Hello,

We run hire days for first-person-view drone racing and want our own machine: a 5-inch stretch-X racing quadcopter, complete except for propellers, battery and its strap, the pilot's handset and goggles. We'd take 300 a year.

Our customers crash several times a day. A crash should cost us one small part. A broken arm must be changed at the field within 15 minutes, without a soldering iron. We fly on grass and dusty ground at 0 to 35 °C, never in rain.

Each 127 mm propeller should pull 12 N at full throttle from a four-cell, 14.8 V pack. Packs weigh up to 190 g, have XT60 plugs and are held by 20 mm straps. We swap them by hand between heats. Without pack and propellers the machine should stay under 350 g. It travels with its aerials fitted and its propellers and pack off, in foam slots 230 mm long, 200 mm wide and 100 mm deep.

It has to work with what we already stock:
- propellers with 7 mm high hubs, held by M5 nuts
- spare motors with the 16 x 19 mm M3 face
- flight boards with M3 holes on a 30.5 mm square
- 19 mm micro cameras with M2 side screws

Pilots set the camera anywhere from 25 to 45 degrees upward. Control is on 2.4 GHz and analogue video on 5.8 GHz. Event rules sometimes limit video to 25 mW, so the power must be adjustable.

We want a mid-priced machine. Cheap spares matter more to us than the last bit of speed.

Regards,
Fleet manager

**Design reasoning**

## What the hire day asks of the frame

Four propellers give 48 N. With pack and propellers the machine weighs about 0.48 kg, so it accelerates at about 100 m/s² and the pack pulls on its strap with 0.19 x 100 = 19 N.

The load cases are:
- 12 N upward at each motor
- a side blow at one motor, from a gate post
- an inverted crash onto the top plate, taken as 50 g: 0.48 x 490 = 235 N, or about 60 N on each of four posts. Their threaded ends, 12.6 mm² each, see 5 MPa; the plate's bending has still to be worked out. On flat ground the motor shafts, 2.5 mm higher, land before the plate: 60 x 76 / 55 = 83 MPa in each arm if all four share it

## Motor spacing and the choices around it

The propellers need more than 127 mm between axes. I take 146 mm across and 174 mm lengthwise, which leaves 19 mm between the discs side by side.

| Choice | Option | At the limits | Result |
|---|---|---|---|
| Spacing | fill the case: 170 x 200 mm | arm 101 mm long, about half as stiff | loses |
| | 146 x 174 mm | arm 83 mm | chosen |
| Frame | one-piece X | one broken arm strips the whole machine | loses |
| | four arms between two plates | one arm slides out | chosen |
| Arm section | flat, 10.6 x 4 mm | sags 4 mm at full thrust; breaks at about 46 N vertically | loses |
| | on edge, 5 x 8.5 mm | sags 1 mm; breaks at about 55 N sideways | chosen |
| Speed control | four single boards on the arms | wider than a 5 mm beam, and exposed | loses |
| | one four-channel board in the frame | protected by plates and posts | chosen |
| Aerials | upright 80 mm tubes | 116 mm high; the case allows 100 | loses |
| | raked to 37 degrees | 85 mm high | chosen |

The pack hangs under the frame. Its pull then goes straight into the arm plates instead of through the tall posts, and the top stays free for aerials and cooling. The price is that the pack takes the landings. A crushed or pierced lithium pack can burn, so before release a stiff tray must cover its underside and front, under the same strap, and pass drop tests onto stones with a discharged pack. This protection is still missed: the tray's size and its hold on the strap wait for the sizes of the packs in use, and its material and thickness have to be worked out.

## An arm that is meant to be changed

Thrust bends the beam with 12 N x 76 mm = 912 N mm. The chamfered section has 55 mm³, so the stress is about 16.5 MPa.

The laminate is phenolic. It is cheap, insulates the boards and lets radio through. Carbon laminate is about eight times stiffer and much stronger, but it conducts, shades the aerials and makes each spare dearer. Aluminium is nearly twice as heavy and stays bent.

Phenolic costs strength. Sideways the section has 33 mm³; at about 125 MPa it breaks at 125 x 33 / 76 = 54 N.

Each arm has two M3 screws, only 8.9 mm apart. On these alone a side blow would be multiplied by 83.4 / 8.9 = 9.4. So each root runs on to the centre line, where a left and a right arm close round a 3 mm steel dowel, 23 mm from the outer screw. The factor falls to 3.6. The dowel sits in a half-round notch, so the arm still draws out sideways.

The arm is alike on both faces, so one spare fits all four corners. Radial slots in its pad take M3 screws on both 16 and 19 mm.

## Motors

An ideal 127 mm propeller needs 12^1.5 / √(2 x 1.225 x 0.0127) = 236 W for 12 N. At 70 % efficiency that is 337 W, or 0.115 N m at 28,000 rpm.

- **Drive:** the stator is wound for 2,400 rpm/V, which gives 0.00398 N m per ampere. At 30 A, less 1 A for idling, it makes 0.115 N m. There is no reducer and no margin.
- **Bearings:** two 684 bearings, 8.5 mm apart between centres. The lower one takes the 12 N thrust.
- **Magnets:** each weighs 0.48 g and presses outward with 0.00048 x 2,932² x 0.0127 = 52 N. The steel ring lies outside them and carries this, not the glue.
- **Service:** one M2.5 screw, reached through a 7 mm hole in the arm, releases the whole rotor. A bent shaft or dented bell doesn't cost a stator.

## Camera and aerials

The camera turns on its two M2 screws between the cheeks of a nylon nose, from 20 to 50 degrees. Its body sweeps from 5.6 to 26.8 mm above the middle plate, under posts 28 mm high. At 100 m/s² its 5.6 g, on a lever of at most 5 mm, needs 2.8 N mm to hold. Two friction faces supply that with about 3 N each.

The aerial tubes cross the rear discs about 13 mm above the blades. Laid level from the same foot, they would pass through the blades.

## Pieces, materials and processes

At 300 machines a year no mould or die pays. Laminate is routed, round metal parts are turned, and the nose and antenna mount are sintered.

| Piece | Count | Material | Process |
|---|---|---|---|
| Arm | 4 | phenolic laminate | routed, chamfered from both faces |
| Bottom, middle, top plate | 1 each | phenolic laminate, 2 mm | drilled and routed |
| Battery pad | 1 | natural rubber | laser-cut |
| Standoff | 4 | aluminium 6061-T6 | turned, tapped, anodised |
| Nose, antenna mount | 1 each | PA12 | sintered, dyed, reamed |
| Antenna tube | 2 | PA6 | sawn |
| Motor base, bell cap | 4 each | aluminium 6061-T6 | turned, milled, anodised |
| Flux ring | 4 | mild steel S235 | turned, painted |
| Motor shaft | 4 | stainless steel 420 | turned, hardened, ground |
| Lead grommet | 4 | silicone | laser-cut |
| Foam tape | 1 | foam | laser-cut |
| Speed and flight controller | 1 each | FR4 | etched, placed, reflowed |

Stators, magnets, bearings, camera, radios, plugs and fasteners are bought.

## Power and wiring

Four motors draw 60 A steady and 120 A for seconds. That passes through an XT60 plug and two 12 AWG leads. The plug is tied to a shelf at the tail, 13 mm outside the propeller discs and 9 mm below them. A 470 µF capacitor hangs through the middle plate and leaves 5.5 mm for the strap beneath it. The strap way between the arms is 22 mm wide.

Three 20 AWG leads from each motor are taped along the arm. An eight-wire harness joins the two boards.

## Assembly and changing an arm

1. Press the dowels into the bottom plate. Add arms, middle plate, screws and posts.
2. Fit the finished motors.
3. Fit the speed controller, and solder the motor and battery leads from above. The battery leads come already soldered and sleeved at their plug. Cover their joints at the board with silicone, and let it set.
4. Add the flight controller on its silicone bushes.
5. Slide the nose and the antenna mount down the posts. Close with the top plate.

To change an arm, cut its tape and take out four motor screws and two arm screws, all from below. The motor stays on its soldered leads. The inner screw passes through a lock nut in the 4 mm gap under the speed controller and on into the nylon spacer above that board. Both must be held while it turns, the nut with a thin spanner, which is the slow step.

## Check against the brief

- **12 N per propeller at 14.8 V:** to be tested on a thrust stand; the torque only just suffices. If thrust falls short, a stronger stator must be chosen.
- **190 g pack, 20 mm strap, XT60, changed by hand:** the strap fits its 22 mm way, the plug is an XT60, and the 19 N pull puts only 9.5 x 30.5 / 4 / 7.8 = 9 MPa into each side of the bottom plate: met. Unplugging by hand isn't shown: only the tie's friction holds the plug, so a stop on the shelf has to be designed.
- **Under 350 g:** estimated at 270 to 300 g without the tray; to be weighed with it.
- **Case 230 x 200 x 100 mm:** met, at 203.5 x 175.5 x 85 mm.
- **Stocked propellers, motors and cameras:** met at the stated interfaces. A 7 mm hub leaves 8 mm of shaft for the 6 mm nut, the arm's slots span 16 to 19 mm, and the camera's pads stand 19 mm apart. The motor screws enter 3.5 mm; the stocked motors' thread depth must be checked, or a screw could reach a winding.
- **Stocked flight boards:** missed so far. The 30.5 mm square fits, but the silicone bushes need 4 mm holes. Straight on the spacers, a board with plain M3 holes would be undamped and need 5 mm screws, since 6 mm ones would meet the screws from below. So eight silicone washers, 1 mm thick, come in the box for both faces of a plain board: squeezed like the bushes' flanges, they let the 6 mm screws stay, and their damping is to be tested. The video transmitter must also move over to it: soldered flat if the board has matching pads, otherwise wired. Which pads, sockets and pin orders the stocked boards have, and the place and cooling of a wired transmitter, have still to be worked out.
- **Tilt 25 to 45 degrees:** met, 20 to 50.
- **2.4 and 5.8 GHz, 25 mW:** met; the transmitter is set from 25 to 200 mW.
- **Arm change in 15 minutes without soldering:** no soldering is needed; the time is to be tested.
- **One small part per crash:** to be tested. Arms will break often, at about 55 N sideways.
- **Grass, dust, 0 to 35 °C:** to be tested. The bearings have shields, but boards and motors are open. The boards need a protective lacquer, and the heating of both at 35 °C must be calculated.
- **Mid price, cheap spares:** not costed. Machine and spares must be priced, and the buyer asked for a price limit.

Other weak spots:
- The arms ring sideways at roughly 50 Hz, which limits how sharply the flight controller can be tuned. Carbon arms of the same shape would raise this to about 140 Hz and break far less often. If phenolic fails the flight or crash tests, the arms must be carbon.
- The 0.15 mm air gap lets a dented bell rub. It should be wider; by how much, and at what loss of torque, is open.
- The main leads have no fuse, as on other racers, since a blown one would drop the machine in flight. A short in them could start a fire, so their soldered ends are covered: at the plug by glue-lined shrink sleeves, at the board by neutral-cure silicone on both faces of each joint. No machine may ship until this insulation has survived the crash tests.

The model that follows doesn't yet have the battery tray, the battery plug's stop, the wider air gap, or the moved video transmitter for a plain flight board. Nor does it show the sleeves and silicone on the main leads' ends, the boards' lacquer, or the eight loose washers.

design.py (build123d, millimetres) builds the pieces and their assembly, and ends with product, the parts list, where each made piece names the folder of its shop programs. Its other words: bodies: what moves as one, the first standing still; joins: how the copies of a body hold; joints: a tree, each at 0 in the pose drawn; holds_by: the pair that keeps a setting, or hand, or load; flexible: thin and springy; cables: drawn only; order: each copy with the way it comes from, and how far; show: about six seconds of the product at work; in_place: wound, tied or threaded where it sits; yearly: how many are made in a year; spec: the ratings, loads, sizes and flows of such a product; drives: what moves each axis; tools: tool points with their payload; balances: it walks, flies, swims or balances. Part 1 of 2:

FILE: design.py
"""The nose points to -y."""
import math

from build123d import *


# ---- Layout
MOTOR = (73, 87)  # motor axis from the centre: 146 across, 174 lengthwise
POST = (22, 21)  # standoff and outer arm screw
STACK = 30.5 / 2  # inner arm screw, on the 30.5 mm square of standard flight stacks
CORNERS = [(1, -1), (-1, -1), (-1, 1), (1, 1)]
PLACES = ["front left", "front right", "rear right", "rear left"]
SPIN = [-1, 1, -1, 1]  # +1 is anticlockwise from above
BELL_ANGLES = [-50, -9, -20, -34]
M3, M3_CLEAR, M3_HEAD = 3, 3.2, 1.65
PLATE_T, ARM_H, STANDOFF_H = 2, 8.5, 28
GRIP_PAD, GRIP_PAD_T, HEAD_ROOM = (32, 34), 2, 7.5  # the pack's seat, thicker than the screws' heads are high
Z_BOTTOM = GRIP_PAD_T
Z_ARM = Z_BOTTOM + PLATE_T
Z_PAD = Z_ARM + ARM_H
Z_DECK = Z_PAD + PLATE_T
Z_TOP = Z_DECK + STANDOFF_H

# ---- Arm
ARM_ANGLE = math.degrees(math.atan2(MOTOR[1] - POST[1], MOTOR[0] - POST[0]))
ARM_L = math.dist(MOTOR, POST)
ARM_W, ARM_CHAMFER = 5, 0.8
ROOT_R, ROOT_FLARE = 4.2, 12
# The roots of a left and a right arm meet on the centre line and close round a dowel, which takes side blows off the screws
DOWEL_Y, DOWEL_D, DOWEL_L, DOWEL_SEAT, DOWEL_CLEAR = 14.5, 3, 12, 2.97, 3.05
STRAP_WAY = 22  # between the front and the rear roots, for a 20 mm battery strap round the bottom plate
TONGUE_PLAY, TONGUE_R = 0.05, 1
BOLT_R = (16 / 2, 19 / 2)  # the 16 x 19 mm M3 motor face
LOBE_R, PAD_NOTCH, PAD_FLARE = 4, 7, 15
PAD_RELIEF = 7  # room for the shaft's screw

# ---- Plates
EAR_R, SIDE_WAIST, END_WAIST = 4, 30, 35
LIGHTENING_D = 14  # in the bottom plate
DECK_WINDOW, DECK_WINDOW_R = (24, 22), 4  # in the middle plate, for the capacitor
SHELF_W, SHELF_END, SHELF_R, SHELF_BLEND, TIE_NOTCH = 18, 43, 2, 6, 4  # the middle plate's tail, which carries the battery plug
TOP_EAR_R, TOP_WAIST = 3.8, 36
HORN, HORN_R, NOTCH_R = (12, -27), 0.8, 11.5
TAIL_Y, TAIL_R, TAIL_BLEND = 5, 22, 10
TAIL_HOLE_Y, TAIL_HOLE_D = 22, 6
VENT_D, VENT_PITCH, VENT_SLOT = 3, 5.2, 1.5
VENT_ROW = VENT_PITCH * math.sin(math.radians(60))
VENT_TIP, VENT_TIP_D = (15, -17.5), 2

# ---- Standoff
STANDOFF_D, STANDOFF_THREAD, STANDOFF_CHAMFER = 5, 7, 0.3

# ---- Nose and camera
SLEEVE_R, SLEEVE_PLAY = 4.25, 0.3
GRIP, RIB_W, RIB_L = 0.05, 1.5, 2.5
NOSE_BACK, NOSE_SHOULDER = -20, -23
# Height over the deck, y of the front, x of the cheeks
NOSE_ROWS = [(0, -36.5, 14), (3, -40.5, 15), (7, -45, 15.5), (11, -48, 16), (15, -49, 16), (19, -47.5, 15.5), (23, -43, 15), (27, -36.5, 15), (30, -31, 20)]
CHEEK_Y, SHOULDER_X, NOSE_FULLNESS = -37, 21, 3
DISH_AT, DISH_HALF, DISH_DEPTH = (-34, 15), (9.5, 13), 2.8  # the soft oval hollow round each camera screw: y and height
PIVOT_Y, PIVOT_Z = -34, 32.2
TILT, TILT_RANGE = 35, (20, 50)
WINDOW_TILT, WINDOW_L, WINDOW_W, WINDOW_SHIFT = 48, 17.5, 13, -0.6
CHEEK_WALL, CAMERA_HOLE, CAMERA_RECESS = 2, 2.4, 5.4
BAY_PLAY, PIVOT_PAD_D, WAVE_WASHER = 0.3, 7, 0.5  # the camera bears on two pads, which are pared to fit it
NOSE_ROOM = [(NOSE_BACK, 2), (-36, 2), (-42.5, 10.5), (-42.5, 15), (-34.5, 26.3), (-31, 27.8), (-29, 27.8), (-25, 26), (NOSE_BACK, 26)]  # y and height over the deck
ROOM_FLARE = [(9.8, -26), (13, NOSE_BACK)]
BROW_X = 18.5  # where the brow ends, beside the top screws
HARNESS_NOTCH = (12, 10)  # in the nose's floor
CAMERA_W, CAMERA_FRONT, CAMERA_BACK = 19, 2, 7.5  # the 19 mm micro camera format
LENS_D, LENS_FACE, LENS_PLAY = 12, 9.8, 0.25
CAMERA_SOCKET = (-4, 6.5)  # on the camera's back: across, up

# ---- Antenna mount
MOUNT_H, BRIDGE_H = 15, 6.5
SLIT_W, SLIT_ANGLE = 1, 215
KNOB_OUT, KNOB_DROP, KNOB_D = 9, 8, 2  # the small peg behind each sleeve
BRIDGE = [(6, 38), (11, 35), (19, 31), (24, 24), (19, 21), (15, 26)]  # one half, from the tail round to the front
TUBE_FOOT, TUBE_SPLAY, TUBE_RISE = (12, 24, 35.3), 40, 37
TUBE_D, TUBE_WALL, TUBE_L = 3.2, 0.6, 80
SOCKET_D, SOCKET_FROM, SOCKET_TO = 6.5, 2.5, 10
TUBE_CAP_D, TUBE_CAP_L, TUBE_CAP_END, TUBE_CAP_BORE = 5, 15, 1, 3.15
DIPOLE_D, DIPOLE_L, DIPOLE_AT = 1.9, 26, 38  # the video aerial, a half wave at 5.8 GHz, stands high in the right tube, below its cap

# ---- Motor: heights from the face that stands on the arm
BASE_R, BASE_H, GUARD_W, GUARD_H = 13.25, 4.2, 0.9, 1
SPOKE_W, SPOKE_BLEND, SPOKE_END, BASE_CORNER = 6.5, 5, 2, 1.1
BEARING_BORE, BEARING_D, BEARING_W, INNER_RING_D, BALL_D = 4, 9, 4, 5.6, 1.6  # 684
LOWER_BEARING_Z, BASE_MOUTH_D, BASE_WAIST_D = 2.2, 9.4, 8
STATOR_D, STATOR_BORE, STATOR_H, STATOR_Z, STATOR_SEAT_D = 23, 11, 6.5, 8.2, 12.5
SLOTS, YOKE_R, TOOTH_W, SHOE_T, SLOT_MOUTH, COIL_T = 12, 6.9, 1.7, 0.8, 1.3, 1.4
POLES, MAGNET_T, MAGNET_H, MAGNET_W, AIR_GAP = 14, 2, 7, 4.6, 0.15
COMB_H, COMB_SLOT = 1.5, MAGNET_W + 0.1  # the teeth under the cap that space the magnets
GLUE_GAP, PRESS, RING_PRESS, LEAD_IN = 0.02, 0.01, 0.03, 0.3
BEARING_SEAT = BEARING_D - PRESS  # an N7 seat
TUBE_TOP = STATOR_Z + STATOR_H
BELL_D, RING_H, SEAM_Z, SEAM_BREAK = 29.5, 8.5, 16, 0.2
RING_BORE = STATOR_D + 2 * (AIR_GAP + MAGNET_T)
CAP_H, CAP_RIM, CAP_SEAT_R, CAP_CROWN = 3.5, 1.3, 5, 22
SPIGOT_H, SPIGOT_BORE, CAP_CEILING, CAP_BORE = 1, 25, 0.5, 5.5
CAP_WINDOWS, WINDOW_FLOOR = 5, 0.2
LARGE_WINDOW = [((8.9, 0), 3.2), ((11.2, -1.5), 2.1), ((11.2, 1.5), 2.1)]
SMALL_WINDOW = [((9.2, 0), 0.8), ((12.4, 0), 1.15)]
# The shaft's screw bottoms on the shaft; an O-ring between its washer and the lower bearing takes up the end float
END_CORD, END_GAP, JOURNAL_PLAY = 1, 0.8, 0.01
SHAFT_Z = LOWER_BEARING_Z - END_GAP
SHOULDER_D, SHOULDER_H, COLLAR_D = 5.4, 0.5, 7.8
PROP_D, PROP_PITCH, PROP_L, PROP_THREAD = 5, 0.8, 15, 10  # the M5 propeller seat
SHAFT_BORE, SHAFT_BORE_L = 2.5, 12
END_SCREW, END_THREAD, END_WASHER = 2.5, 5, 0.5
NUT_Z, NUT_H, NUT_AF, NUT_FLANGE = 29.85, 6, 8, 11  # parked where its nylon ring meets the thread; on a 7 mm hub it runs 3.35 further down
GROMMET_SLOT, GROMMET_SLOT_AT = (6.3, 2.3), (0.65, -10.15)  # along the arm and across it

# ---- Boards
BOARD_T, LOCK_NUT_H, SPACER_H, HEX_AF = 1.6, 4, 8, 5.5
Z_ESC = Z_DECK + LOCK_NUT_H
BUSH_D, BUSH_HOLE, BUSH_FLANGE = 5.5, 4, 0.8  # silicone bushes carry the flight controller; their 1 mm flanges are drawn as squeezed
Z_FC = Z_ESC + BOARD_T + SPACER_H + BUSH_FLANGE
ESC_SIZE, ESC_WINGS, FC_SIZE, BOARD_CORNER = 38, (44, 27.4), 37, 2.75
PHASE_X, PHASE_YS, PHASE_HOLE = 20, (2.8, 7.2, 11.6), 2  # plated holes at the edge, for pads that wrap round it
PHASE_NOTCH, CENTRE_NOTCH, NOTCH_DEEP = 1, 2, 1.5  # between the pads
BATTERY_PAD, BATTERY_HOLE = (7.5, 15.4), 4
CAPACITOR_D, CAPACITOR_L, CAPACITOR_Y, CAPACITOR_GAP = 8, 16, 6, 1  # it lies under the speed controller, forward from this y
LEG_D, LEG_HOLE, LEG_PAD, BED, BED_Y = 0.6, 0.9, (1.75, 8.5), (6, 4, 2.5), -8  # its legs, and the glue over its far end
SH_PITCH, SH_H, SH_DEEP, SH_PLUG_OUT, SH_GRIP = 1, 2.9, 4.25, 2, 0.06  # JST SH, side entry, held by friction
ESC_MOUTH, FC_MOUTH = ESC_SIZE / 2 - 0.7, FC_SIZE / 2 - 0.7
# Sockets: pins, the middle of the mouth, the way it faces (degrees from +x), 1 on top or -1 underneath
ESC_SOCKET = (8, (0, -ESC_MOUTH), -90, 1)
HARNESS_SOCKET = (8, (0, 11.5), -90, -1)
SPARE_SOCKET = (6, (FC_MOUTH, 7), 0, 1)
RECEIVER_SOCKET = (4, (-3, FC_MOUTH), 90, 1)
CAMERA_LEAD_SOCKET = (3, (-FC_MOUTH, 8), 180, 1)
TAPE, TAPE_T = (12, 10), 1
VIDEO_AT, VIDEO_SIZE = (-10.5, -3.5), (14, 15, 2)  # soldered flat on the flight controller, whose copper takes its heat
UFL_AT, UFL_D, UFL_H, UFL_PLUG = (4, 4), 2, 1.2, (3, 2)  # its U.FL aerial socket
RECEIVER_AT, RECEIVER_SIZE = (-4, 8), (16, 11, 3)
XT60_Y, XT60_SIZE, XT60_PITCH = 31, (15.5, 16, 8.1), 7.2  # on the centre line, 13 outside the rear propellers' discs and 9 under them

# ---- Wires
PHASE_D, BATTERY_D, SIGNAL_D, COAX_D = 1.8, 4.2, 0.8, 1.1  # silicone wire of 20, 12 and 30 AWG; RF 1.13 coaxial lead
BEND = 3.15  # diameters
LEAD_PITCH = PHASE_D + 0.1
LEAD_SIDE, LEAD_UNDER = (ARM_W + LEAD_PITCH) / 2, Z_ARM - LEAD_PITCH / 2
LEAD_LEVELS = [Z_ARM + ARM_H / 2 + k * LEAD_PITCH for k in (-1, 0, 1)]
LEAD_TAPE_AT, LEAD_TAPE_L, LEAD_TAPE_T = 33, 25, 0.2  # over the leads, along each arm's rear face
TIE_Y, TIE_W, TIE_T, TIE_HEAD = 36, 2.5, 1, (4.5, 4.5, 3.5)  # round the battery plug and its shelf


# ---- Outlines of arcs and tangents
def nest(first, second, radius):
    """The hollow of that radius which touches two lobes (centre, radius), met in this order going anticlockwise."""
    (a, ra), (b, rb) = first, second
    span = math.dist(a, b)
    spread = math.acos(((ra + radius) ** 2 + span**2 - (rb + radius) ** 2) / (2 * (ra + radius) * span))
    way = math.atan2(b[1] - a[1], b[0] - a[0]) - spread
    return (a[0] + (ra + radius) * math.cos(way), a[1] + (ra + radius) * math.sin(way)), -radius


def flare(lobe, side, toward, radius):
    """The hollow that leads from one side of an arm's beam onto a lobe, on the lobe's +x or -x side."""
    (x, y), r = lobe
    across = side * (ARM_W / 2 + radius)
    return (x + toward * math.sqrt((r + radius) ** 2 - (across - y) ** 2), across), -radius


def belt(rounds):
    """The face inside a belt laid anticlockwise round lobes (radius > 0) and hollows (radius < 0)."""
    ways = []
    for (a, ra), (b, rb) in zip(rounds, rounds[1:] + rounds[:1]):
        lean = (rb - ra) / math.dist(a, b)
        ways.append(math.degrees(math.atan2(b[1] - a[1], b[0] - a[0]) - math.asin(round(lean, 12))))
    with BuildSketch(mode=Mode.PRIVATE) as face:
        with BuildLine():
            arcs = []
            for k, (centre, r) in enumerate(rounds):
                turn = math.copysign(1, r)
                arcs.append(CenterArc(centre, abs(r), ways[k - 1] - 90 * turn, turn * (turn * (ways[k] - ways[k - 1]) % 360)))
            for arc, following in zip(arcs, arcs[1:] + arcs[:1]):
                if (arc @ 1 - following @ 0).length > 1e-4:
                    Line(arc @ 1, following @ 0)
        make_face()
    return face.sketch


def corners(x, y):
    return [(sx * x, sy * y) for sx, sy in CORNERS]


def turned(profile):
    """The half section of a round piece, from (radius, height) corners, to be revolved about z."""
    with BuildSketch(Plane.XZ, mode=Mode.PRIVATE) as half:
        with BuildLine():
            Polyline(*profile, close=True)
        make_face()
    return half.sketch


# ---- Frame
def on_arm(x, y):
    """A place on the frame, as the rear left arm has it."""
    return tuple(Vector(x - POST[0], y - POST[1]).rotate(Axis.Z, -ARM_ANGLE))[:2]


INNER_HOLE, DOWEL_NOTCH = on_arm(STACK, STACK), on_arm(0, DOWEL_Y)
DOWELS = [(0, -DOWEL_Y), (0, DOWEL_Y)]


def arm_outline():
    reach = BOLT_R[1] * math.cos(math.radians(45))
    lobes = [((ARM_L + sx * reach, sy * reach), LOBE_R) for sx, sy in ((-1, -1), (1, -1), (1, 1), (-1, 1))]
    outer, inner = ((0, 0), ROOT_R), (INNER_HOLE, ROOT_R)
    inside, outside = ((on_arm(TONGUE_PLAY + TONGUE_R, y), TONGUE_R) for y in (STRAP_WAY / 2 + TONGUE_R, 2 * DOWEL_Y - STRAP_WAY / 2 - TONGUE_R))
    pad = [lobes[0]]
    for lobe, following in zip(lobes, lobes[1:]):
        pad += [nest(lobe, following, PAD_NOTCH), following]
    return belt([inner, outer, flare(outer, -1, 1, ROOT_FLARE), flare(lobes[0], -1, -1, PAD_FLARE), *pad,
                 flare(lobes[3], 1, -1, PAD_FLARE), flare(outer, 1, 1, ROOT_FLARE), outer, nest(outer, outside, END_WAIST), outside, inside])


def make_arm():
    """Alike on both faces, so that one arm serves all four corners, turned over for two of them."""
    with BuildPart() as arm:
        extrude(arm_outline(), ARM_H / 2, both=True)
        chamfer(arm.edges().group_by(Axis.Z)[0] + arm.edges().group_by(Axis.Z)[-1], ARM_CHAMFER)
        with Locations((0, 0), INNER_HOLE):
            Hole(M3_CLEAR / 2)
        with Locations(DOWEL_NOTCH):
            Hole(DOWEL_CLEAR / 2)
        with BuildSketch():
            with Locations((ARM_L, 0)):
                Circle(PAD_RELIEF / 2)
                with PolarLocations(sum(BOLT_R) / 2, 4, 45):
                    SlotCenterToCenter(BOLT_R[1] - BOLT_R[0], M3_CLEAR)
        extrude(amount=ARM_H, both=True, mode=Mode.SUBTRACT)
    return arm.part


def lower_plate_outline(shelf=False):
    front_left, front_right, rear_right, rear_left = [(at, EAR_R) for at in corners(*POST)]
    waist = nest(rear_left, rear_right, END_WAIST)
    tail = [waist]
    if shelf:
        x, waist_y = SHELF_W / 2 + SHELF_BLEND, waist[0][1]
        half = [((x, waist_y - math.sqrt((END_WAIST - SHELF_BLEND) ** 2 - x**2)), -SHELF_BLEND), ((SHELF_W / 2 - SHELF_R, SHELF_END - SHELF_R), SHELF_R)]
        tail = [waist, *half, *[((-x, y), r) for (x, y), r in reversed(half)], waist]
    return belt([front_left, nest(front_left, rear_left, SIDE_WAIST), rear_left, *tail,
                 rear_right, nest(rear_right, front_right, SIDE_WAIST), front_right, nest(front_right, front_left, END_WAIST)])


def make_bottom_plate():
    with BuildPart() as plate:
        extrude(lower_plate_outline(), PLATE_T)
        with Locations(*corners(*POST), *corners(STACK, STACK)):
            Hole(M3_CLEAR / 2)
        with Locations(*DOWELS):
            Hole(DOWEL_SEAT / 2)
        Hole(LIGHTENING_D / 2)
    return plate.part


TIE_NOTCHES = [(side * SHELF_W / 2, TIE_Y) for side in (1, -1)]


def make_middle_plate():
    with BuildPart() as plate:
        extrude(lower_plate_outline(shelf=True), PLATE_T)
        with Locations(*corners(*POST), *corners(STACK, STACK)):
            Hole(M3_CLEAR / 2)
        with Locations(*DOWELS):
            Hole(DOWEL_CLEAR / 2)
        with Locations(*TIE_NOTCHES):
            Hole(TIE_NOTCH / 2)
        with BuildSketch():
            RectangleRounded(*DECK_WINDOW, DECK_WINDOW_R)
        extrude(amount=PLATE_T, mode=Mode.SUBTRACT)
    return plate.part


def make_battery_pad():
    """Self-adhesive rubber: it grips the pack, and keeps it off the screws' heads."""
    with BuildPart() as pad:
        with BuildSketch() as outline:
            Rectangle(*GRIP_PAD)
            with Locations(*corners(STACK, STACK)):
                Circle(HEAD_ROOM / 2, mode=Mode.SUBTRACT)
            fillet(outline.vertices(), 1)
            Circle(LIGHTENING_D / 2, mode=Mode.SUBTRACT)
        extrude(amount=GRIP_PAD_T)
    return pad.part


def top_plate_outline():
    front_left, front_right, rear_right, rear_left = [(at, TOP_EAR_R) for at in corners(*POST)]
    horn_left, horn_right, tail = (HORN, HORN_R), ((-HORN[0], HORN[1]), HORN_R), ((0, TAIL_Y), TAIL_R)
    return belt([front_left, nest(front_left, rear_left, TOP_WAIST), rear_left, nest(rear_left, tail, TAIL_BLEND), tail,
                 nest(tail, rear_right, TAIL_BLEND), rear_right, nest(rear_right, front_right, TOP_WAIST), front_right,
                 horn_right, nest(horn_right, horn_left, NOTCH_R + HORN_R), horn_left])


VENTS = [(k * VENT_PITCH, row * VENT_ROW) for row in (-2, 0, 2) for k in range(-2, 3)]
VENTS += [((k + 0.5) * VENT_PITCH, row * VENT_ROW) for row in (-1, 1) for k in range(-2, 2)]
VENTS += corners(2.5 * VENT_PITCH, 3 * VENT_ROW)
VENT_CLIP = (VENT_D - VENT_SLOT) / 2  # the holes at the field's edge are half holes, routed as short slots
SIDE_VENTS = corners(2.5 * VENT_PITCH - VENT_CLIP, VENT_ROW)
END_VENTS = corners(1.5 * VENT_PITCH, 3 * VENT_ROW - VENT_CLIP) + [(s * VENT_PITCH / 2, 3 * VENT_ROW - VENT_CLIP) for s in (1, -1)]
TIP_VENTS = [(s * VENT_TIP[0], VENT_TIP[1]) for s in (1, -1)]


def make_top_plate():
    with BuildPart() as plate:
        extrude(top_plate_outline(), PLATE_T)
        with Locations(*corners(*POST)):
            Hole(M3_CLEAR / 2)
        with Locations((0, TAIL_HOLE_Y)):
            Hole(TAIL_HOLE_D / 2)
        with Locations(*VENTS):
            Hole(VENT_D / 2)
        with Locations(*TIP_VENTS):
            Hole(VENT_TIP_D / 2)
        with BuildSketch():
            with Locations(*SIDE_VENTS):
                SlotOverall(VENT_D, VENT_SLOT, rotation=90)
            with Locations(*END_VENTS):
                SlotOverall(VENT_D, VENT_SLOT)
        extrude(amount=PLATE_T, mode=Mode.SUBTRACT)
    return plate.part


def make_standoff():
    with BuildPart() as post:
        Cylinder(STANDOFF_D / 2, STANDOFF_H, align=(Align.CENTER, Align.CENTER, Align.MIN))
        chamfer(post.edges().filter_by(GeomType.CIRCLE), STANDOFF_CHAMFER)
        Hole((M3 - 0.5) / 2)  # drilled through at the tapping size
        with Locations(Plane.XY.offset(STANDOFF_H), -Plane.XY):
            Hole(M3 / 2, STANDOFF_THREAD)
    return post.part


# ---- Printed parts
def nose_section(height, front, cheek_x):
    """The nose in plan: a full, round snout whose dished cheeks flare back into the shoulders."""
    half = []
    for depth in (0, 0.12, 0.26, 0.42, 0.58, 0.73, 0.86, 0.95, 0.992):
        y = NOSE_SHOULDER + (front - NOSE_SHOULDER) * depth
        cheek = cheek_x + (SHOULDER_X - cheek_x) * max(0, (y - CHEEK_Y) / (NOSE_SHOULDER - CHEEK_Y)) ** 2
        off_middle = math.hypot((y - DISH_AT[0]) / DISH_HALF[0], (height - DISH_AT[1]) / DISH_HALF[1])
        dish = DISH_DEPTH * max(0, 1 - off_middle**3) ** 2
        half.append((cheek * (1 - depth**NOSE_FULLNESS) ** (1 / NOSE_FULLNESS) - dish, y))
    points = [*half, (0, front), *[(-x, y) for x, y in reversed(half)]]
    with BuildSketch(Plane.XY.offset(height), mode=Mode.PRIVATE) as plan:
        with BuildLine():
            Spline(*points)
            Polyline(points[-1], (-SHOULDER_X, NOSE_BACK), (SHOULDER_X, NOSE_BACK), points[0])
        make_face()
    return plan.sketch


def sight(tilt, z):
    """The plane through the camera's pivot (at height z) that looks forward and up; its x runs across, its y up."""
    return Plane((0, PIVOT_Y, z), x_dir=(1, 0, 0), z_dir=(0, -math.cos(math.radians(tilt)), math.sin(math.radians(tilt))))


def make_nose():
    """z = 0 is the face that stands on the middle plate."""
    pivot = PIVOT_Z - Z_DECK
    posts = [(s * POST[0], -POST[1]) for s in (1, -1)]
    with BuildPart() as nose:
        loft([nose_section(*row) for row in NOSE_ROWS])
        with BuildSketch():
            with Locations(*posts):
                Circle(SLEEVE_R)
        extrude(amount=STANDOFF_H)
        # Seat of the top plate: the nose's brow fills the plate's notch
        with BuildSketch(Plane.XY.offset(STANDOFF_H)):
            add(top_plate_outline())
            offset(amount=SLEEVE_PLAY)
            with Locations(*posts):
                Rectangle(2 * (POST[0] - BROW_X), 2 * POST[1])
        extrude(amount=2 * PLATE_T, mode=Mode.SUBTRACT)
        # Camera bay, open to the rear
        with BuildSketch(Plane.YZ):
            Polygon(*reversed(NOSE_ROOM), align=None)
        extrude(amount=CAMERA_W / 2 + BAY_PLAY, both=True, mode=Mode.SUBTRACT)
        for side in (1, -1):
            with BuildSketch(Plane.YZ.offset(side * CAMERA_W / 2)):
                with Locations((PIVOT_Y, pivot)):
                    Circle(PIVOT_PAD_D / 2)
            extrude(amount=side * 2 * BAY_PLAY)
        with BuildSketch(Plane.XY.offset(NOSE_ROOM[0][1])):
            Polygon(*ROOM_FLARE, *[(-x, y) for x, y in reversed(ROOM_FLARE)], align=None)
        extrude(amount=NOSE_ROOM[-1][1] - NOSE_ROOM[0][1], mode=Mode.SUBTRACT)
        with BuildSketch():
            with Locations((0, NOSE_BACK)):
                RectangleRounded(*HARNESS_NOTCH, 2)
        extrude(amount=NOSE_ROOM[0][1], mode=Mode.SUBTRACT)
        # Lens window, and the pocket behind its lip for the lowest tilt
        with BuildSketch(sight(WINDOW_TILT, pivot)):
            with Locations((0, WINDOW_SHIFT)):
                SlotOverall(WINDOW_L, WINDOW_W, rotation=90)
        extrude(amount=2 * LENS_FACE, mode=Mode.SUBTRACT)
        lowest, rim = sight(TILT_RANGE[0], pivot), math.hypot(LENS_FACE, LENS_D / 2) + 2 * LENS_PLAY
        with BuildSketch(Plane(lowest.origin, x_dir=lowest.y_dir, z_dir=-lowest.x_dir)):
            Circle(rim)
            Rectangle(LENS_D / 2 + LENS_PLAY, rim, align=(Align.MIN, Align.MAX), mode=Mode.INTERSECT)
        revolve(axis=Axis(lowest.origin, lowest.z_dir), mode=Mode.SUBTRACT)
        # Camera screws
        with BuildSketch(Plane.YZ):
            with Locations((PIVOT_Y, pivot)):
                Circle(CAMERA_HOLE / 2)
        extrude(amount=SHOULDER_X, both=True, mode=Mode.SUBTRACT)
        for side in (1, -1):
            with BuildSketch(Plane.YZ.offset(side * (CAMERA_W / 2 + CHEEK_WALL))):
                with Locations((PIVOT_Y, pivot)):
                    Circle(CAMERA_RECESS / 2)
            extrude(amount=side * CAMERA_W / 2, mode=Mode.SUBTRACT)
        with Locations(*posts):
            Hole((STANDOFF_D + SLEEVE_PLAY) / 2)
        # The ribs are short and lie at the top, so that they bite only on the last of the way down
        with BuildSketch(Plane.XY.offset(STANDOFF_H)):
            with Locations(*posts):
                with PolarLocations(STANDOFF_D / 2, 3, 90):
                    Rectangle(1, RIB_W)
                Circle((STANDOFF_D - GRIP) / 2, mode=Mode.SUBTRACT)
        extrude(amount=-RIB_L)
    return nose.part


def tube_plane(side, drop=0):
    """The plane at the foot of an antenna tube, looking along it."""
    splay, rise = math.radians(TUBE_SPLAY), math.radians(TUBE_RISE)
    way = (side * math.sin(splay) * math.cos(rise), math.cos(splay) * math.cos(rise), math.sin(rise))
    return Plane((side * TUBE_FOOT[0], TUBE_FOOT[1], TUBE_FOOT[2] - drop), z_dir=way)


def make_antenna_mount():
    """z = 0 is the face under the top plate. The slit sleeves slide over the standoffs with about 20 N; the tubes pass right through their sockets."""
    posts = [(s * POST[0], POST[1]) for s in (1, -1)]
    with BuildPart() as mount:
        with BuildSketch() as bridge:
            Polygon(*reversed(BRIDGE), *[(-x, y) for x, y in BRIDGE], align=None)
            fillet(bridge.vertices().filter_by(lambda v: v.Y > BRIDGE[-1][1] - 1), 2)
        extrude(amount=-BRIDGE_H)
        with BuildSketch():
            with Locations(*posts):
                Circle(SLEEVE_R)
        extrude(amount=-MOUNT_H)
        for side in (1, -1):
            with BuildSketch(tube_plane(side, Z_TOP).offset(SOCKET_FROM)):
                Circle(SOCKET_D / 2)
            extrude(amount=SOCKET_TO - SOCKET_FROM)
            with BuildSketch(Plane.XZ.offset(-POST[1])):
                with Locations((side * POST[0], -KNOB_DROP)):
                    Circle(KNOB_D / 2)
            extrude(amount=-KNOB_OUT)
        split(bisect_by=Plane.XY, keep=Keep.BOTTOM)
        for side in (1, -1):
            with BuildSketch(tube_plane(side, Z_TOP).offset(-TUBE_D)):
                Circle((TUBE_D + SLEEVE_PLAY) / 2)
            extrude(amount=TUBE_L / 2, mode=Mode.SUBTRACT)
            with BuildSketch():
                with Locations(Pos(side * POST[0], POST[1]) * Rot(0, 0, 90 + side * (SLIT_ANGLE - 90))):
                    Rectangle(SLEEVE_R + LEAD_IN, SLIT_W, align=(Align.MIN, Align.CENTER))
            extrude(amount=-MOUNT_H, mode=Mode.SUBTRACT)
        with Locations(*[Pos(x, y, -MOUNT_H) * Rot(180, 0, 0) for x, y in posts]):
            CounterSinkHole((STANDOFF_D - GRIP) / 2, STANDOFF_D / 2 + LEAD_IN, MOUNT_H, 60)
    return mount.part


def make_antenna_tube():
    with BuildPart() as tube:
        with BuildSketch():
            Circle(TUBE_D / 2)
            Circle(TUBE_D / 2 - TUBE_WALL, mode=Mode.SUBTRACT)
        extrude(amount=TUBE_L)
    return tube.part


def make_tube_cap():
    """z = 0 is where the tube ends inside it."""
    with BuildPart() as cap:
        with Locations((0, 0, TUBE_CAP_END)):
            Cylinder(TUBE_CAP_D / 2, TUBE_CAP_L, align=(Align.CENTER, Align.CENTER, Align.MAX))
        fillet(cap.edges().sort_by(Axis.Z)[-1], 2)
        Cylinder(TUBE_CAP_BORE / 2, TUBE_CAP_L, align=(Align.CENTER, Align.CENTER, Align.MAX), mode=Mode.SUBTRACT)
    return cap.part


# ---- Motor
BASE_HOLES = [tuple(Vector(BOLT_R[k % 2], 0).rotate(Axis.Z, 45 + 90 * k))[:2] for k in range(4)]


def spoke_corner(reach, side, radius):
    """The centre of a round of that radius which lies reach from the motor's axis, inside (-1) or outside (1) the edge of the spoke at 45 degrees."""
    across = SPOKE_W / 2 + side * radius
    return tuple(Vector(math.sqrt(reach**2 - across**2), -across).rotate(Axis.Z, 45))[:2]


HUB_BLEND = ((SPOKE_W / 2 + SPOKE_BLEND) * math.sqrt(2), 0)


def base_cross():
    """The four spokes that stand on the arm."""
    x, y = spoke_corner(BASE_R - SEAM_BREAK - SPOKE_END, -1, SPOKE_END)
    quarter = [((x, -y), SPOKE_END), (HUB_BLEND, -SPOKE_BLEND), ((x, y), SPOKE_END)]
    return belt([(tuple(Vector(at).rotate(Axis.Z, 90 * k))[:2], r) for k in range(4) for at, r in quarter])


def base_window():
    """The opening between two spokes and the guard ring, on the +x side."""
    x, y = spoke_corner(BASE_R - GUARD_W - BASE_CORNER, 1, BASE_CORNER)
    return belt([(HUB_BLEND, SPOKE_BLEND), ((x, -y), BASE_CORNER), ((0, 0), BASE_R - GUARD_W), ((x, y), BASE_CORNER)])


def make_motor_base():
    tube, seat, mouth, waist = STATOR_BORE / 2 - GLUE_GAP, BEARING_SEAT / 2, BASE_MOUTH_D / 2, BASE_WAIST_D / 2
    lower, upper = LOWER_BEARING_Z + BEARING_W, TUBE_TOP - BEARING_W
    with BuildPart() as base:
        revolve(turned([(mouth, 0), (BASE_R, 0), (BASE_R, BASE_H), (STATOR_SEAT_D / 2, BASE_H), (STATOR_SEAT_D / 2, STATOR_Z), (tube, STATOR_Z),
                        (tube, TUBE_TOP - LEAD_IN), (tube - LEAD_IN, TUBE_TOP), (seat + LEAD_IN, TUBE_TOP), (seat, TUBE_TOP - LEAD_IN), (seat, upper),
                        (waist, upper), (waist, lower), (seat, lower), (seat, LOWER_BEARING_Z), (mouth, LOWER_BEARING_Z - LEAD_IN)]), Axis.Z)
        with BuildSketch():
            Circle(BASE_R + 1)
            add(base_cross(), mode=Mode.SUBTRACT)
        extrude(amount=BASE_H - GUARD_H, mode=Mode.SUBTRACT)
        with BuildSketch():
            with PolarLocations(0, 4):
                add(base_window())
        extrude(amount=BASE_H, mode=Mode.SUBTRACT)
        with Locations(*[(x, y, BASE_H) for x, y in BASE_HOLES]):
            Hole(M3 / 2, BASE_H)
    return base.part


def make_lead_grommet():
    """It fills the base's window on the leads' side; x runs along the arm, from the motor's axis."""
    with BuildPart() as grommet:
        with BuildSketch():
            add(base_window(), rotation=-90)
            with Locations(GROMMET_SLOT_AT):
                SlotOverall(*GROMMET_SLOT, mode=Mode.SUBTRACT)
        extrude(amount=GUARD_H)
    return grommet.part


def make_bell_cap():
    """z = 0 is the seam with the flux ring, which is pressed over the spigot; each magnet goes up between two of the spigot's teeth."""
    rim, spigot, bore, tips = BELL_D / 2, (RING_BORE + RING_PRESS) / 2, CAP_BORE / 2, -SPIGOT_H - COMB_H
    with BuildPart() as cap:
        with BuildSketch(Plane.XZ):
            with BuildLine():
                Polyline((CAP_SEAT_R, CAP_H), (bore, CAP_H), (bore, CAP_CEILING + LEAD_IN), (bore + LEAD_IN, CAP_CEILING), (SPIGOT_BORE / 2, CAP_CEILING),
                         (SPIGOT_BORE / 2, tips), (spigot - LEAD_IN, tips), (spigot, tips + LEAD_IN), (spigot, 0),
                         (rim - SEAM_BREAK, 0), (rim, SEAM_BREAK), (rim, CAP_RIM))
                RadiusArc((rim, CAP_RIM), (CAP_SEAT_R, CAP_H), -CAP_CROWN)
            make_face()
        revolve(axis=Axis.Z)
        with BuildSketch(Plane.XY.offset(-SPIGOT_H)):
            with PolarLocations(spigot, POLES):
                Rectangle(2 * MAGNET_T, COMB_SLOT)
        extrude(amount=-COMB_H, mode=Mode.SUBTRACT)
        with BuildSketch(Plane.XY.offset(WINDOW_FLOOR)):
            with PolarLocations(0, CAP_WINDOWS):
                add(belt(LARGE_WINDOW))
            with PolarLocations(0, CAP_WINDOWS, 180 / CAP_WINDOWS):
                add(belt(SMALL_WINDOW))
        extrude(amount=CAP_H, mode=Mode.SUBTRACT)
    return cap.part


def make_flux_ring():
    with BuildPart() as ring:
        with BuildSketch():
            Circle(BELL_D / 2)
            Circle(RING_BORE / 2, mode=Mode.SUBTRACT)
        extrude(amount=RING_H)
        chamfer(ring.edges().filter_by(GeomType.CIRCLE), SEAM_BREAK)
    return ring.part


# Steps of the shaft, from its lower end
JOURNAL_L = TUBE_TOP - SHAFT_Z
COLLAR_TOP = SEAM_Z + CAP_CEILING - SHAFT_Z
SEAT_TOP = SEAM_Z + CAP_H - SHAFT_Z
SHAFT_L = SEAT_TOP + PROP_L
END_DRILL, END_DRILL_L = END_SCREW - 0.45, END_THREAD + 1.5


def make_motor_shaft():
    """Its knurled seat is pressed into the cap from below; the collar squares it, and takes the pull of the propeller's nut."""
    journal, seat, prop = (BEARING_BORE - JOURNAL_PLAY) / 2, (CAP_BORE + PRESS) / 2, PROP_D / 2
    with BuildPart() as shaft:
        revolve(turned([(0, 0), (journal - SEAM_BREAK, 0), (journal, SEAM_BREAK), (journal, JOURNAL_L), (SHOULDER_D / 2, JOURNAL_L),
                        (SHOULDER_D / 2, JOURNAL_L + SHOULDER_H), (COLLAR_D / 2, JOURNAL_L + SHOULDER_H), (COLLAR_D / 2, COLLAR_TOP), (seat, COLLAR_TOP),
                        (seat, SEAT_TOP - LEAD_IN), (prop, SEAT_TOP), (prop, SHAFT_L - 0.5), (prop - 0.5, SHAFT_L), (0, SHAFT_L)]), Axis.Z)
        with Locations((0, 0, SHAFT_L)):
            Hole(SHAFT_BORE / 2, SHAFT_BORE_L)
        with Locations(-Plane.XY):
            Hole(END_SCREW / 2, END_THREAD)
            Hole(END_DRILL / 2, END_DRILL_L)
    return shaft.part


def make_end_ring():
    with BuildPart() as ring:
        Torus((BEARING_BORE + END_CORD) / 2, END_CORD / 2)
    return ring.part


def make_stator():
    with BuildPart() as core:
        with BuildSketch():
            Circle(STATOR_D / 2)
            Circle(STATOR_D / 2 - SHOE_T, mode=Mode.SUBTRACT)
            with PolarLocations(STATOR_D / 2, SLOTS, 180 / SLOTS):
                Rectangle(4 * SHOE_T, SLOT_MOUTH, mode=Mode.SUBTRACT)
            with PolarLocations(0, SLOTS):
                Rectangle(STATOR_D / 2 - SHOE_T / 2, TOOTH_W, align=(Align.MIN, Align.CENTER))
            Circle(YOKE_R)
            Circle(STATOR_BORE / 2, mode=Mode.SUBTRACT)
        extrude(amount=STATOR_H)
    return core.part


def make_winding():
    """Twelve coils, one on each tooth, and the ring of links between them underneath."""
    inner, length = YOKE_R + 0.2, STATOR_D / 2 - SHOE_T - YOKE_R - 0.5
    with BuildPart() as coil:
        for k, width in enumerate((3.5, 4, 4.5)):
            with BuildSketch(Plane.YZ.offset(inner + k * length / 3)):
                with Locations((0, STATOR_H / 2)):
                    RectangleRounded(width, STATOR_H + 2 * COIL_T - 0.3 * (k != 1), 1.5)
                    Rectangle(TOOTH_W, STATOR_H, mode=Mode.SUBTRACT)
            extrude(amount=length / 3)
    with BuildPart() as winding:
        with PolarLocations(0, SLOTS):
            add(coil.part)
        with BuildSketch(Plane.XY.offset(-0.8)):
            Circle(inner + 0.9)
            Circle(inner + 0.1, mode=Mode.SUBTRACT)
        extrude(amount=-0.9)
    return winding.part


def make_magnet():
    with BuildPart() as magnet:
        with BuildSketch(Plane.YZ) as outline:
            Rectangle(MAGNET_W, MAGNET_H, align=(Align.CENTER, Align.MIN))
            chamfer(outline.vertices(), LEAD_IN)
        extrude(amount=RING_BORE / 2)
        add(make_ring(RING_BORE - 2 * GLUE_GAP, STATOR_D + 2 * AIR_GAP, MAGNET_H), mode=Mode.INTERSECT)
    return magnet.part


def make_ring(outside, bore, height):
    with BuildPart() as ring:
        with BuildSketch():
            Circle(outside / 2)
            Circle(bore / 2, mode=Mode.SUBTRACT)
        extrude(amount=height)
    return ring.part


def make_bearing_rings():
    """The outer ring with its shields and row of balls, and the inner ring with the groove that they run in."""
    middle, pitch = (0, 0, BEARING_W / 2), (BEARING_D + BEARING_BORE) / 4
    with BuildPart() as outer:
        add(make_ring(BEARING_D, INNER_RING_D + 0.3, BEARING_W))
        with Locations(middle):
            Torus(pitch, BALL_D / 2)
    with BuildPart() as inner:
        add(make_ring(INNER_RING_D, BEARING_BORE, BEARING_W))
        with Locations(middle):
            Torus(pitch, BALL_D / 2 + 0.02, mode=Mode.SUBTRACT)
    return outer.part, inner.part


def make_propeller_nut():
    """Flanged M5 lock nut; the nylon ring lies in the crown."""
    crown, top = NUT_AF / 2 - 0.1, NUT_H - 1.3
    with BuildPart() as nut:
        with BuildSketch():
            RegularPolygon(NUT_AF / 2, 6, major_radius=False)
        extrude(amount=top)
        revolve(turned([(0, 0), (NUT_FLANGE, 0), (NUT_FLANGE, top - 4), (crown, top), (0, top)]), Axis.Z, mode=Mode.INTERSECT)
        revolve(turned([(0, 0), (NUT_FLANGE / 2, 0), (NUT_FLANGE / 2, 0.6), (crown, 1.4), (0, 1.4)]), Axis.Z)
        Cylinder(crown, NUT_H, align=(Align.CENTER, Align.CENTER, Align.MIN))
        fillet(nut.edges().sort_by(Axis.Z)[-1], 0.8)
        Hole(PROP_D / 2)
    return nut.part


# ---- Fasteners
def make_screw(d, length, head_d, head_h, key, button=True):
    with BuildPart() as screw:
        with BuildSketch(Plane.XZ):
            with BuildLine():
                Polyline((0.2 * head_d if button else head_d / 2 - 0.15, head_h), (0, head_h), (0, -length), (0.38 * d, -length), (d / 2, 0.12 * d - length),
                         (d / 2, 0), (head_d / 2, 0), (head_d / 2, 0.15 * head_h if button else head_h - 0.2))
                if button:
                    RadiusArc((head_d / 2, 0.15 * head_h), (0.2 * head_d, head_h), -0.55 * head_d)
                else:
                    Line((head_d / 2, head_h - 0.2), (head_d / 2 - 0.15, head_h))
            make_face()
        revolve(axis=Axis.Z)
        with BuildSketch(Plane.XY.offset(head_h)):
            RegularPolygon(key / 2, 6, major_radius=False)
        extrude(amount=-0.6 * head_h, mode=Mode.SUBTRACT)
    return screw.part


def make_button_screw(length):
    return make_screw(M3, length, 5.7, M3_HEAD, 2)


def make_pan_screw(length):
    with BuildPart() as screw:
        Cylinder(2.8, 2.4, align=(Align.CENTER, Align.CENTER, Align.MIN))
        fillet(screw.edges().sort_by(Axis.Z)[-1], 1.2)
        Cylinder(M3 / 2, length, align=(Align.CENTER, Align.CENTER, Align.MAX))
        with BuildSketch(Plane.XY.offset(2.4)):
            Rectangle(3, 0.7)
            Rectangle(0.7, 3)
        extrude(amount=-1.4, mode=Mode.SUBTRACT)
    return screw.part


def make_lock_nut():
    with BuildPart() as nut:
        with BuildSketch():
            RegularPolygon(HEX_AF / 2, 6, major_radius=False)
        extrude(amount=2.4)
        revolve(turned([(0, 2.4), (2.6, 2.4), (2.6, LOCK_NUT_H - 0.5), (2.2, LOCK_NUT_H), (0, LOCK_NUT_H)]), Axis.Z)
        Hole(M3 / 2)
    return nut.part


def make_spacer():
    with BuildPart() as spacer:
        with BuildSketch():
            RegularPolygon(HEX_AF / 2, 6, major_radius=False)
            Circle(M3 / 2, mode=Mode.SUBTRACT)
        extrude(amount=SPACER_H)
    return spacer.part


def make_dowel():
    with BuildPart() as dowel:
        Cylinder(DOWEL_D / 2, DOWEL_L, align=(Align.CENTER, Align.CENTER, Align.MIN))
        chamfer(dowel.edges().filter_by(GeomType.CIRCLE), LEAD_IN)
    return dowel.part


def make_board_bush():
    """z = 0 is the underside of the board that lies in its groove."""
    bore, neck, rim, top = M3 / 2, BUSH_HOLE / 2, BUSH_D / 2, BOARD_T + BUSH_FLANGE
    with BuildPart() as bush:
        revolve(turned([(bore, -BUSH_FLANGE), (rim, -BUSH_FLANGE), (rim, 0), (neck, 0), (neck, BOARD_T), (rim, BOARD_T), (rim, top), (bore, top)]), Axis.Z)
    return bush.part


# ---- Electrics
PHASE_PADS = [(sx * PHASE_X, sy * y) for sx, sy in CORNERS for y in PHASE_YS]
BATTERY_PADS = [(s * BATTERY_PAD[0], BATTERY_PAD[1]) for s in (1, -1)]  # plus, minus
LEG_PADS = [(s * LEG_PAD[0], LEG_PAD[1]) for s in (1, -1)]


def make_speed_controller():
    with BuildPart() as board:
        with BuildSketch() as outline:
            RectangleRounded(ESC_SIZE, ESC_SIZE, BOARD_CORNER)
            RectangleRounded(*ESC_WINGS, 0.5)
            fillet(outline.vertices().filter_by(lambda v: abs(abs(v.X) - ESC_SIZE / 2) + abs(abs(v.Y) - ESC_WINGS[1] / 2) < 0.01), 1)
            with Locations(*[at for a, b in zip(PHASE_YS, PHASE_YS[1:]) for at in corners(ESC_WINGS[0] / 2, (a + b) / 2)]):
                SlotOverall(2 * NOTCH_DEEP, PHASE_NOTCH, mode=Mode.SUBTRACT)
            with GridLocations(ESC_WINGS[0], 0, 2, 1):
                SlotOverall(2 * NOTCH_DEEP, CENTRE_NOTCH, mode=Mode.SUBTRACT)
        extrude(amount=BOARD_T)
        for places, d in ((corners(STACK, STACK), M3_CLEAR), (PHASE_PADS, PHASE_HOLE), (BATTERY_PADS, BATTERY_HOLE), (LEG_PADS, LEG_HOLE)):
            with Locations(*places):
                Hole(d / 2)
    return board.part


def make_flight_controller():
    with BuildPart() as board:
        with BuildSketch():
            RectangleRounded(FC_SIZE, FC_SIZE, BOARD_CORNER)
        extrude(amount=BOARD_T)
        with Locations(*corners(STACK, STACK)):
            Hole(BUSH_HOLE / 2)
    return board.part


def make_socket(pins):
    """JST SH socket: it stands on z = 0, and its mouth faces +x at x = 0."""
    with BuildPart() as socket:
        Box(SH_DEEP, pins * SH_PITCH + 2, SH_H, align=(Align.MAX, Align.CENTER, Align.MIN))
        with Locations((0, 0, SH_H / 2)):
            Box(3, pins * SH_PITCH + 0.6, 1.8, align=(Align.MAX, Align.CENTER, Align.CENTER), mode=Mode.SUBTRACT)
    return socket.part


def make_plug(pins):
    """JST SH plug, drawn as it sits in its socket."""
    with BuildPart() as plug:
        with Locations((0, 0, SH_H / 2)):
            Box(3, pins * SH_PITCH + 0.6 + SH_GRIP, 1.8, align=(Align.MAX, Align.CENTER, Align.CENTER))
            Box(SH_PLUG_OUT, pins * SH_PITCH + 2, SH_H - 0.3, align=(Align.MIN, Align.CENTER, Align.CENTER))
    return plug.part


def socket_place(socket, board_z):
    _, (x, y), facing, side = socket
    return Pos(x, y, board_z + BOARD_T * (side > 0)) * Rot(0, 0, facing) * Rot(90 - 90 * side, 0, 0)


def make_capacitor():
    """It lies along y, close under the speed controller; its short, sleeved legs are bent up through the board."""
    rise = CAPACITOR_D / 2 + CAPACITOR_GAP + BOARD_T + 0.5
    with BuildPart() as capacitor:
        with BuildSketch(Plane.XZ.offset(-CAPACITOR_Y)):
            Circle(CAPACITOR_D / 2)
        extrude(amount=CAPACITOR_L)
        fillet(capacitor.edges().filter_by(GeomType.CIRCLE), 0.5)
        for x, y in LEG_PADS:
            with BuildLine() as leg:
                FilletPolyline((x, CAPACITOR_Y, 0), (x, y, 0), (x, y, rise), radius=1.2)
            with BuildSketch(Plane((x, y, rise))):
                Circle(LEG_D / 2)
            sweep(path=leg.wire())
    return capacitor.part


def make_capacitor_bed():
    """The silicone glue between board and can, hanging from z = 0."""
    with BuildPart() as bed:
        Box(*BED, align=(Align.CENTER, Align.CENTER, Align.MAX))
        with Locations((0, 0, -CAPACITOR_GAP - CAPACITOR_D / 2)):
            Cylinder(CAPACITOR_D / 2, CAPACITOR_L, rotation=(90, 0, 0), mode=Mode.SUBTRACT)
    return bed.part


def make_camera():
    """It looks along +z from its pivot, which runs along x."""
    with BuildPart() as camera:
        with BuildSketch(Plane.XY.offset(-CAMERA_BACK)):
            RectangleRounded(CAMERA_W, CAMERA_W, 2)
        extrude(amount=CAMERA_BACK + CAMERA_FRONT)
        with BuildSketch(Plane.YZ):
            half = CAMERA_W / 2
            Polygon((-half, -CAMERA_BACK), (half, -CAMERA_BACK), (half, 0.5), (half - 1.5, CAMERA_FRONT), (1.5 - half, CAMERA_FRONT), (-half, 0.5), align=None)
        extrude(amount=half, both=True, mode=Mode.INTERSECT)
        with Locations((*CAMERA_SOCKET, -CAMERA_BACK)):
            Box(5, 2.5, 1.5, align=(Align.CENTER, Align.CENTER, Align.MAX))
        with Locations(Plane.YZ.offset(half), -Plane.YZ.offset(-half)):
            Hole(1, 4)
    return camera.part


def make_lens():
    with BuildPart() as lens:
        with BuildSketch(Plane.XZ):
            with BuildLine():
                rim = LENS_D / 2
                Polyline((0, LENS_FACE), (0, CAMERA_FRONT), (rim - 1, CAMERA_FRONT), (rim - 1, LENS_FACE - 4.5), (rim, LENS_FACE - 3.5), (rim, LENS_FACE - 0.4),
                         (rim - 0.4, LENS_FACE), (rim - 1, LENS_FACE), (rim - 1.3, LENS_FACE - 0.9))
                RadiusArc((rim - 1.3, LENS_FACE - 0.9), (0, LENS_FACE), -13)
            make_face()
        revolve(axis=Axis.Z)
    return lens.part


def make_receiver():
    """A sleeved radio board, hanging from z = 0."""
    with BuildPart() as module:
        Box(*RECEIVER_SIZE, align=(Align.CENTER, Align.CENTER, Align.MAX))
        fillet(module.edges(), 0.6)
    return module.part


def make_video_transmitter():
    """A shielded module with solder pads underneath, standing on z = 0."""
    with BuildPart() as module:
        Box(*VIDEO_SIZE, align=(Align.CENTER, Align.CENTER, Align.MIN))
        with Locations((*UFL_AT, VIDEO_SIZE[2])):
            Cylinder(UFL_D / 2, UFL_H, align=(Align.CENTER, Align.CENTER, Align.MIN))
    return module.part


def make_aerial_plug():
    with BuildPart() as plug:
        Cylinder(UFL_PLUG[0] / 2, UFL_PLUG[1], align=(Align.CENTER, Align.CENTER, Align.MIN))
        Cylinder((UFL_D - SH_GRIP) / 2, UFL_H, align=(Align.CENTER, Align.CENTER, Align.MIN), mode=Mode.SUBTRACT)
    return plug.part


def make_foam_tape():
    with BuildPart() as tape:
        with BuildSketch():
            RectangleRounded(*TAPE, 1)
        extrude(amount=TAPE_T)
    return tape.part


def make_video_aerial():
    """A sleeve dipole: a quarter wave of brass sleeve, and above it a quarter wave of the lead's bare core."""
    with BuildPart() as dipole:
        Cylinder(DIPOLE_D / 2, DIPOLE_L / 2, align=(Align.CENTER, Align.CENTER, Align.MIN))
        Cylinder(SIGNAL_D / 2, DIPOLE_L, align=(Align.CENTER, Align.CENTER, Align.MIN))
    return dipole.part

def make_battery_plug():
    """XT60, male: its mouth faces +y, and the two cut corners key it."""
    w, length, h = XT60_SIZE
    with BuildPart() as plug:
        with BuildSketch(Plane.XZ) as shell:
            with Locations((0, h / 2)):
                Rectangle(w, h)
            chamfer(shell.vertices().group_by(Axis.X)[0], 2.5)
        extrude(amount=-length)
        with BuildSketch(Plane.XZ.offset(-length)):
            offset(shell.sketch_local, -0.9, kind=Kind.INTERSECTION)
            with Locations((XT60_PITCH / 2, h / 2), (-XT60_PITCH / 2, h / 2)):
                Circle(1.75, mode=Mode.SUBTRACT)
        extrude(amount=length / 2, mode=Mode.SUBTRACT)
    return plug.part


def make_cable_tie():
    """Drawn tight round the battery plug and through the notches of its shelf; z = 0 is the shelf's top."""
    w, _, h = XT60_SIZE
    with BuildPart() as tie:
        with BuildSketch(Plane.XZ) as loop:
            with Locations((0, -PLATE_T)):
                bundle = Rectangle(w, PLATE_T + h, align=(Align.CENTER, Align.MIN))
            offset(amount=TIE_T)
            add(bundle, mode=Mode.SUBTRACT)
        extrude(amount=TIE_W / 2, both=True)
        with Locations((0, 0, -PLATE_T)):
            Box(*TIE_HEAD, align=(Align.CENTER, Align.CENTER, Align.MAX))
    return tie.part


def make_lead_tape():
    """Folded from the arm's top over the three leads to its underside; x runs along the arm, from its middle height, and the leads lie toward +y."""
    edge, high = ARM_W / 2 - ARM_CHAMFER, ARM_H / 2 - ARM_CHAMFER
    leads = [((LEAD_SIDE, z), PHASE_D / 2) for z in (-LEAD_PITCH, LEAD_PITCH)]
    bundle = leads + [(at, ARM_CHAMFER) for at in ((edge, high), (-edge, high), (-edge, -high), (edge, -high))]
    with BuildPart() as tape:
        with BuildSketch(Plane.YZ):
            add(belt([(at, r + LEAD_TAPE_T) for at, r in bundle]))
            add(belt(bundle), mode=Mode.SUBTRACT)
            with Locations((-edge, 0)):
                Rectangle(ARM_W, 2 * ARM_H, align=(Align.MAX, Align.CENTER), mode=Mode.SUBTRACT)
        extrude(amount=LEAD_TAPE_L / 2, both=True)
    return tape.part


# ---- Places
def arm_place(sx, sy):
    return Pos(sx * POST[0], sy * POST[1], Z_ARM + ARM_H / 2) * Rot(0, 0, arm_heading(sx, sy)) * Rot(90 - 90 * sx * sy, 0, 0)


def arm_heading(sx, sy):
    return math.degrees(math.atan2(sy * (MOTOR[1] - POST[1]), sx * (MOTOR[0] - POST[0])))


MOTORS = [Pos(sx * MOTOR[0], sy * MOTOR[1], Z_PAD) for sx, sy in CORNERS]
STATORS = [place * Rot(0, 0, arm_heading(sx, sy) + 45 - 45 * sx * sy) for place, (sx, sy) in zip(MOTORS, CORNERS)]
ROTORS = [place * Rot(0, 0, angle) for place, angle in zip(MOTORS, BELL_ANGLES)]
BEARING_ZS = (LOWER_BEARING_Z, TUBE_TOP - BEARING_W)
CAMERA = sight(TILT, PIVOT_Z).location
CHEEKS = [CAMERA * Rot(0, 90 * side, 0) * Pos(0, 0, CAMERA_W / 2 + CHEEK_WALL) for side in (1, -1)]
UPWARD = Rot(180, 0, 0)
Z_RADIO = Z_TOP - TAPE_T
UFL = (VIDEO_AT[0] + UFL_AT[0], VIDEO_AT[1] + UFL_AT[1], Z_FC + BOARD_T + VIDEO_SIZE[2])

if __name__ == "__main__":
    arm, dowel, standoff, tube, tube_cap, lead_tape = make_arm(), make_dowel(), make_standoff(), make_antenna_tube(), make_tube_cap(), make_lead_tape()
    base, cap, ring, shaft, nut = make_motor_base(), make_bell_cap(), make_flux_ring(), make_motor_shaft(), make_propeller_nut()
    stator, winding, magnet, end_ring = make_stator(), make_winding(), make_magnet(), make_end_ring()
    outer_ring, inner_ring = make_bearing_rings()
    washer, end_screw = make_ring(6, 2.7, END_WASHER), make_screw(END_SCREW, 4, 4.7, 1.4, 1.5)
    top_screw, motor_screw, outer_screw, inner_screw = (make_button_screw(length) for length in (6, 12, 18, 22))
    lock_nut, spacer, pan_screw, camera_screw = make_lock_nut(), make_spacer(), make_pan_screw(6), make_screw(2, 6, 3.8, 2, 1.5, button=False)
    wave_washer, grommet, bush = make_ring(5, 2.2, WAVE_WASHER), make_lead_grommet(), make_board_bush()
    sockets, plugs = ({pins: make(pins) for pins in (3, 4, 6, 8)} for make in (make_socket, make_plug))
    harness_ends = [socket_place(ESC_SOCKET, Z_ESC), socket_place(HARNESS_SOCKET, Z_FC)]
    assembly = Compound(children=[
        Pos(0, 0, Z_BOTTOM) * make_bottom_plate(),  # Bottom plate-1
        make_battery_pad(),  # Battery pad-1
        *[Pos(x, y, (Z_BOTTOM + Z_DECK - DOWEL_L) / 2) * dowel for x, y in DOWELS],  # Arm dowel
        *[arm_place(*corner) * arm for corner in CORNERS],  # Arm
        Pos(0, 0, Z_PAD) * make_middle_plate(),  # Middle plate-1
        *[Pos(x, y, Z_DECK) * standoff for x, y in corners(*POST)],  # Standoff
        Pos(0, 0, Z_TOP) * make_top_plate(),  # Top plate-1
        *[Pos(x, y, Z_BOTTOM) * UPWARD * outer_screw for x, y in corners(*POST)],  # Outer arm screw
        *[Pos(x, y, Z_BOTTOM) * UPWARD * inner_screw for x, y in corners(STACK, STACK)],  # Inner arm screw
        *[Pos(x, y, Z_DECK) * lock_nut for x, y in corners(STACK, STACK)],  # Lock nut
        *[Pos(x, y, Z_TOP + PLATE_T) * top_screw for x, y in corners(*POST)],  # Top screw
        Pos(0, 0, Z_DECK) * make_nose(),  # Nose-1
        CAMERA * make_camera(),  # Camera-1
        CAMERA * make_lens(),  # Lens-1
        *[place * wave_washer for place in CHEEKS],  # Wave washer
        *[place * Pos(0, 0, WAVE_WASHER) * camera_screw for place in CHEEKS],  # Camera screw
        Pos(0, 0, Z_TOP) * make_antenna_mount(),  # Antenna mount-1
        *[tube_plane(side).location * tube for side in (1, -1)],  # Antenna tube
        *[tube_plane(side).offset(TUBE_L).location * tube_cap for side in (1, -1)],  # Tube cap
        *[place * base for place in STATORS],  # Motor base
        *[Pos(0, 0, (ARM_H - GUARD_H) / 2 + BASE_H) * arm_place(*corner) * Pos(ARM_L, 0, -GUARD_H / 2) * grommet for corner in CORNERS],  # Lead grommet
        *[place * Pos(0, 0, STATOR_Z) * stator for place in STATORS],  # Stator
        *[place * Pos(0, 0, STATOR_Z) * winding for place in STATORS],  # Winding
        *[place * Pos(0, 0, z) * outer_ring for place in MOTORS for z in BEARING_ZS],  # Bearing outer ring
        *[place * Pos(0, 0, z) * inner_ring for place in MOTORS for z in BEARING_ZS],  # Bearing inner ring
        *[place * Pos(0, 0, SHAFT_Z) * shaft for place in ROTORS],  # Motor shaft
        *[place * Pos(0, 0, SEAM_Z) * cap for place in ROTORS],  # Bell cap
        *[place * Pos(0, 0, SEAM_Z - RING_H) * ring for place in ROTORS],  # Flux ring
        *[place * Rot(0, 0, 360 * k / POLES) * Pos(0, 0, SEAM_Z - SPIGOT_H - MAGNET_H) * magnet for place in ROTORS for k in range(POLES)],  # Magnet
        *[place * Pos(0, 0, SHAFT_Z + END_GAP / 2) * end_ring for place in ROTORS],  # End float ring
        *[place * Pos(0, 0, SHAFT_Z - END_WASHER) * washer for place in ROTORS],  # Shaft washer
        *[place * Pos(0, 0, SHAFT_Z - END_WASHER) * UPWARD * end_screw for place in ROTORS],  # Shaft screw
        *[place * Pos(0, 0, NUT_Z) * nut for place in ROTORS],  # Propeller nut
        *[place * Pos(x, y, -ARM_H) * UPWARD * motor_screw for place in STATORS for x, y in BASE_HOLES],  # Motor screw
        *[arm_place(sx, sy) * Pos(LEAD_TAPE_AT, 0) * Rot(0, 0, 90 - 90 * sy) * lead_tape for sx, sy in CORNERS],  # Lead tape
        Pos(0, 0, Z_ESC - CAPACITOR_GAP - CAPACITOR_D / 2) * make_capacitor(),  # Capacitor-1
        Pos(0, BED_Y, Z_ESC) * make_capacitor_bed(),  # Capacitor bed-1
        Pos(0, 0, Z_ESC) * make_speed_controller(),  # Speed controller-1
        *[Pos(x, y, Z_ESC + BOARD_T) * spacer for x, y in corners(STACK, STACK)],  # Spacer
        Pos(0, 0, Z_FC) * make_flight_controller(),  # Flight controller-1
        *[Pos(x, y, Z_FC) * bush for x, y in corners(STACK, STACK)],  # Board bush
        *[Pos(x, y, Z_FC + BOARD_T + BUSH_FLANGE) * pan_screw for x, y in corners(STACK, STACK)],  # Stack screw
        *[place * sockets[8] for place in harness_ends],  # Harness socket
        *[place * plugs[8] for place in harness_ends],  # Harness plug
        socket_place(RECEIVER_SOCKET, Z_FC) * sockets[4],  # Radio socket-1
        socket_place(RECEIVER_SOCKET, Z_FC) * plugs[4],  # Radio plug-1
        socket_place(CAMERA_LEAD_SOCKET, Z_FC) * sockets[3],  # Camera socket-1
        socket_place(CAMERA_LEAD_SOCKET, Z_FC) * plugs[3],  # Camera plug-1
        socket_place(SPARE_SOCKET, Z_FC) * sockets[6],  # Spare socket-1
        Pos(*RECEIVER_AT, Z_RADIO) * make_foam_tape(),  # Foam tape-1
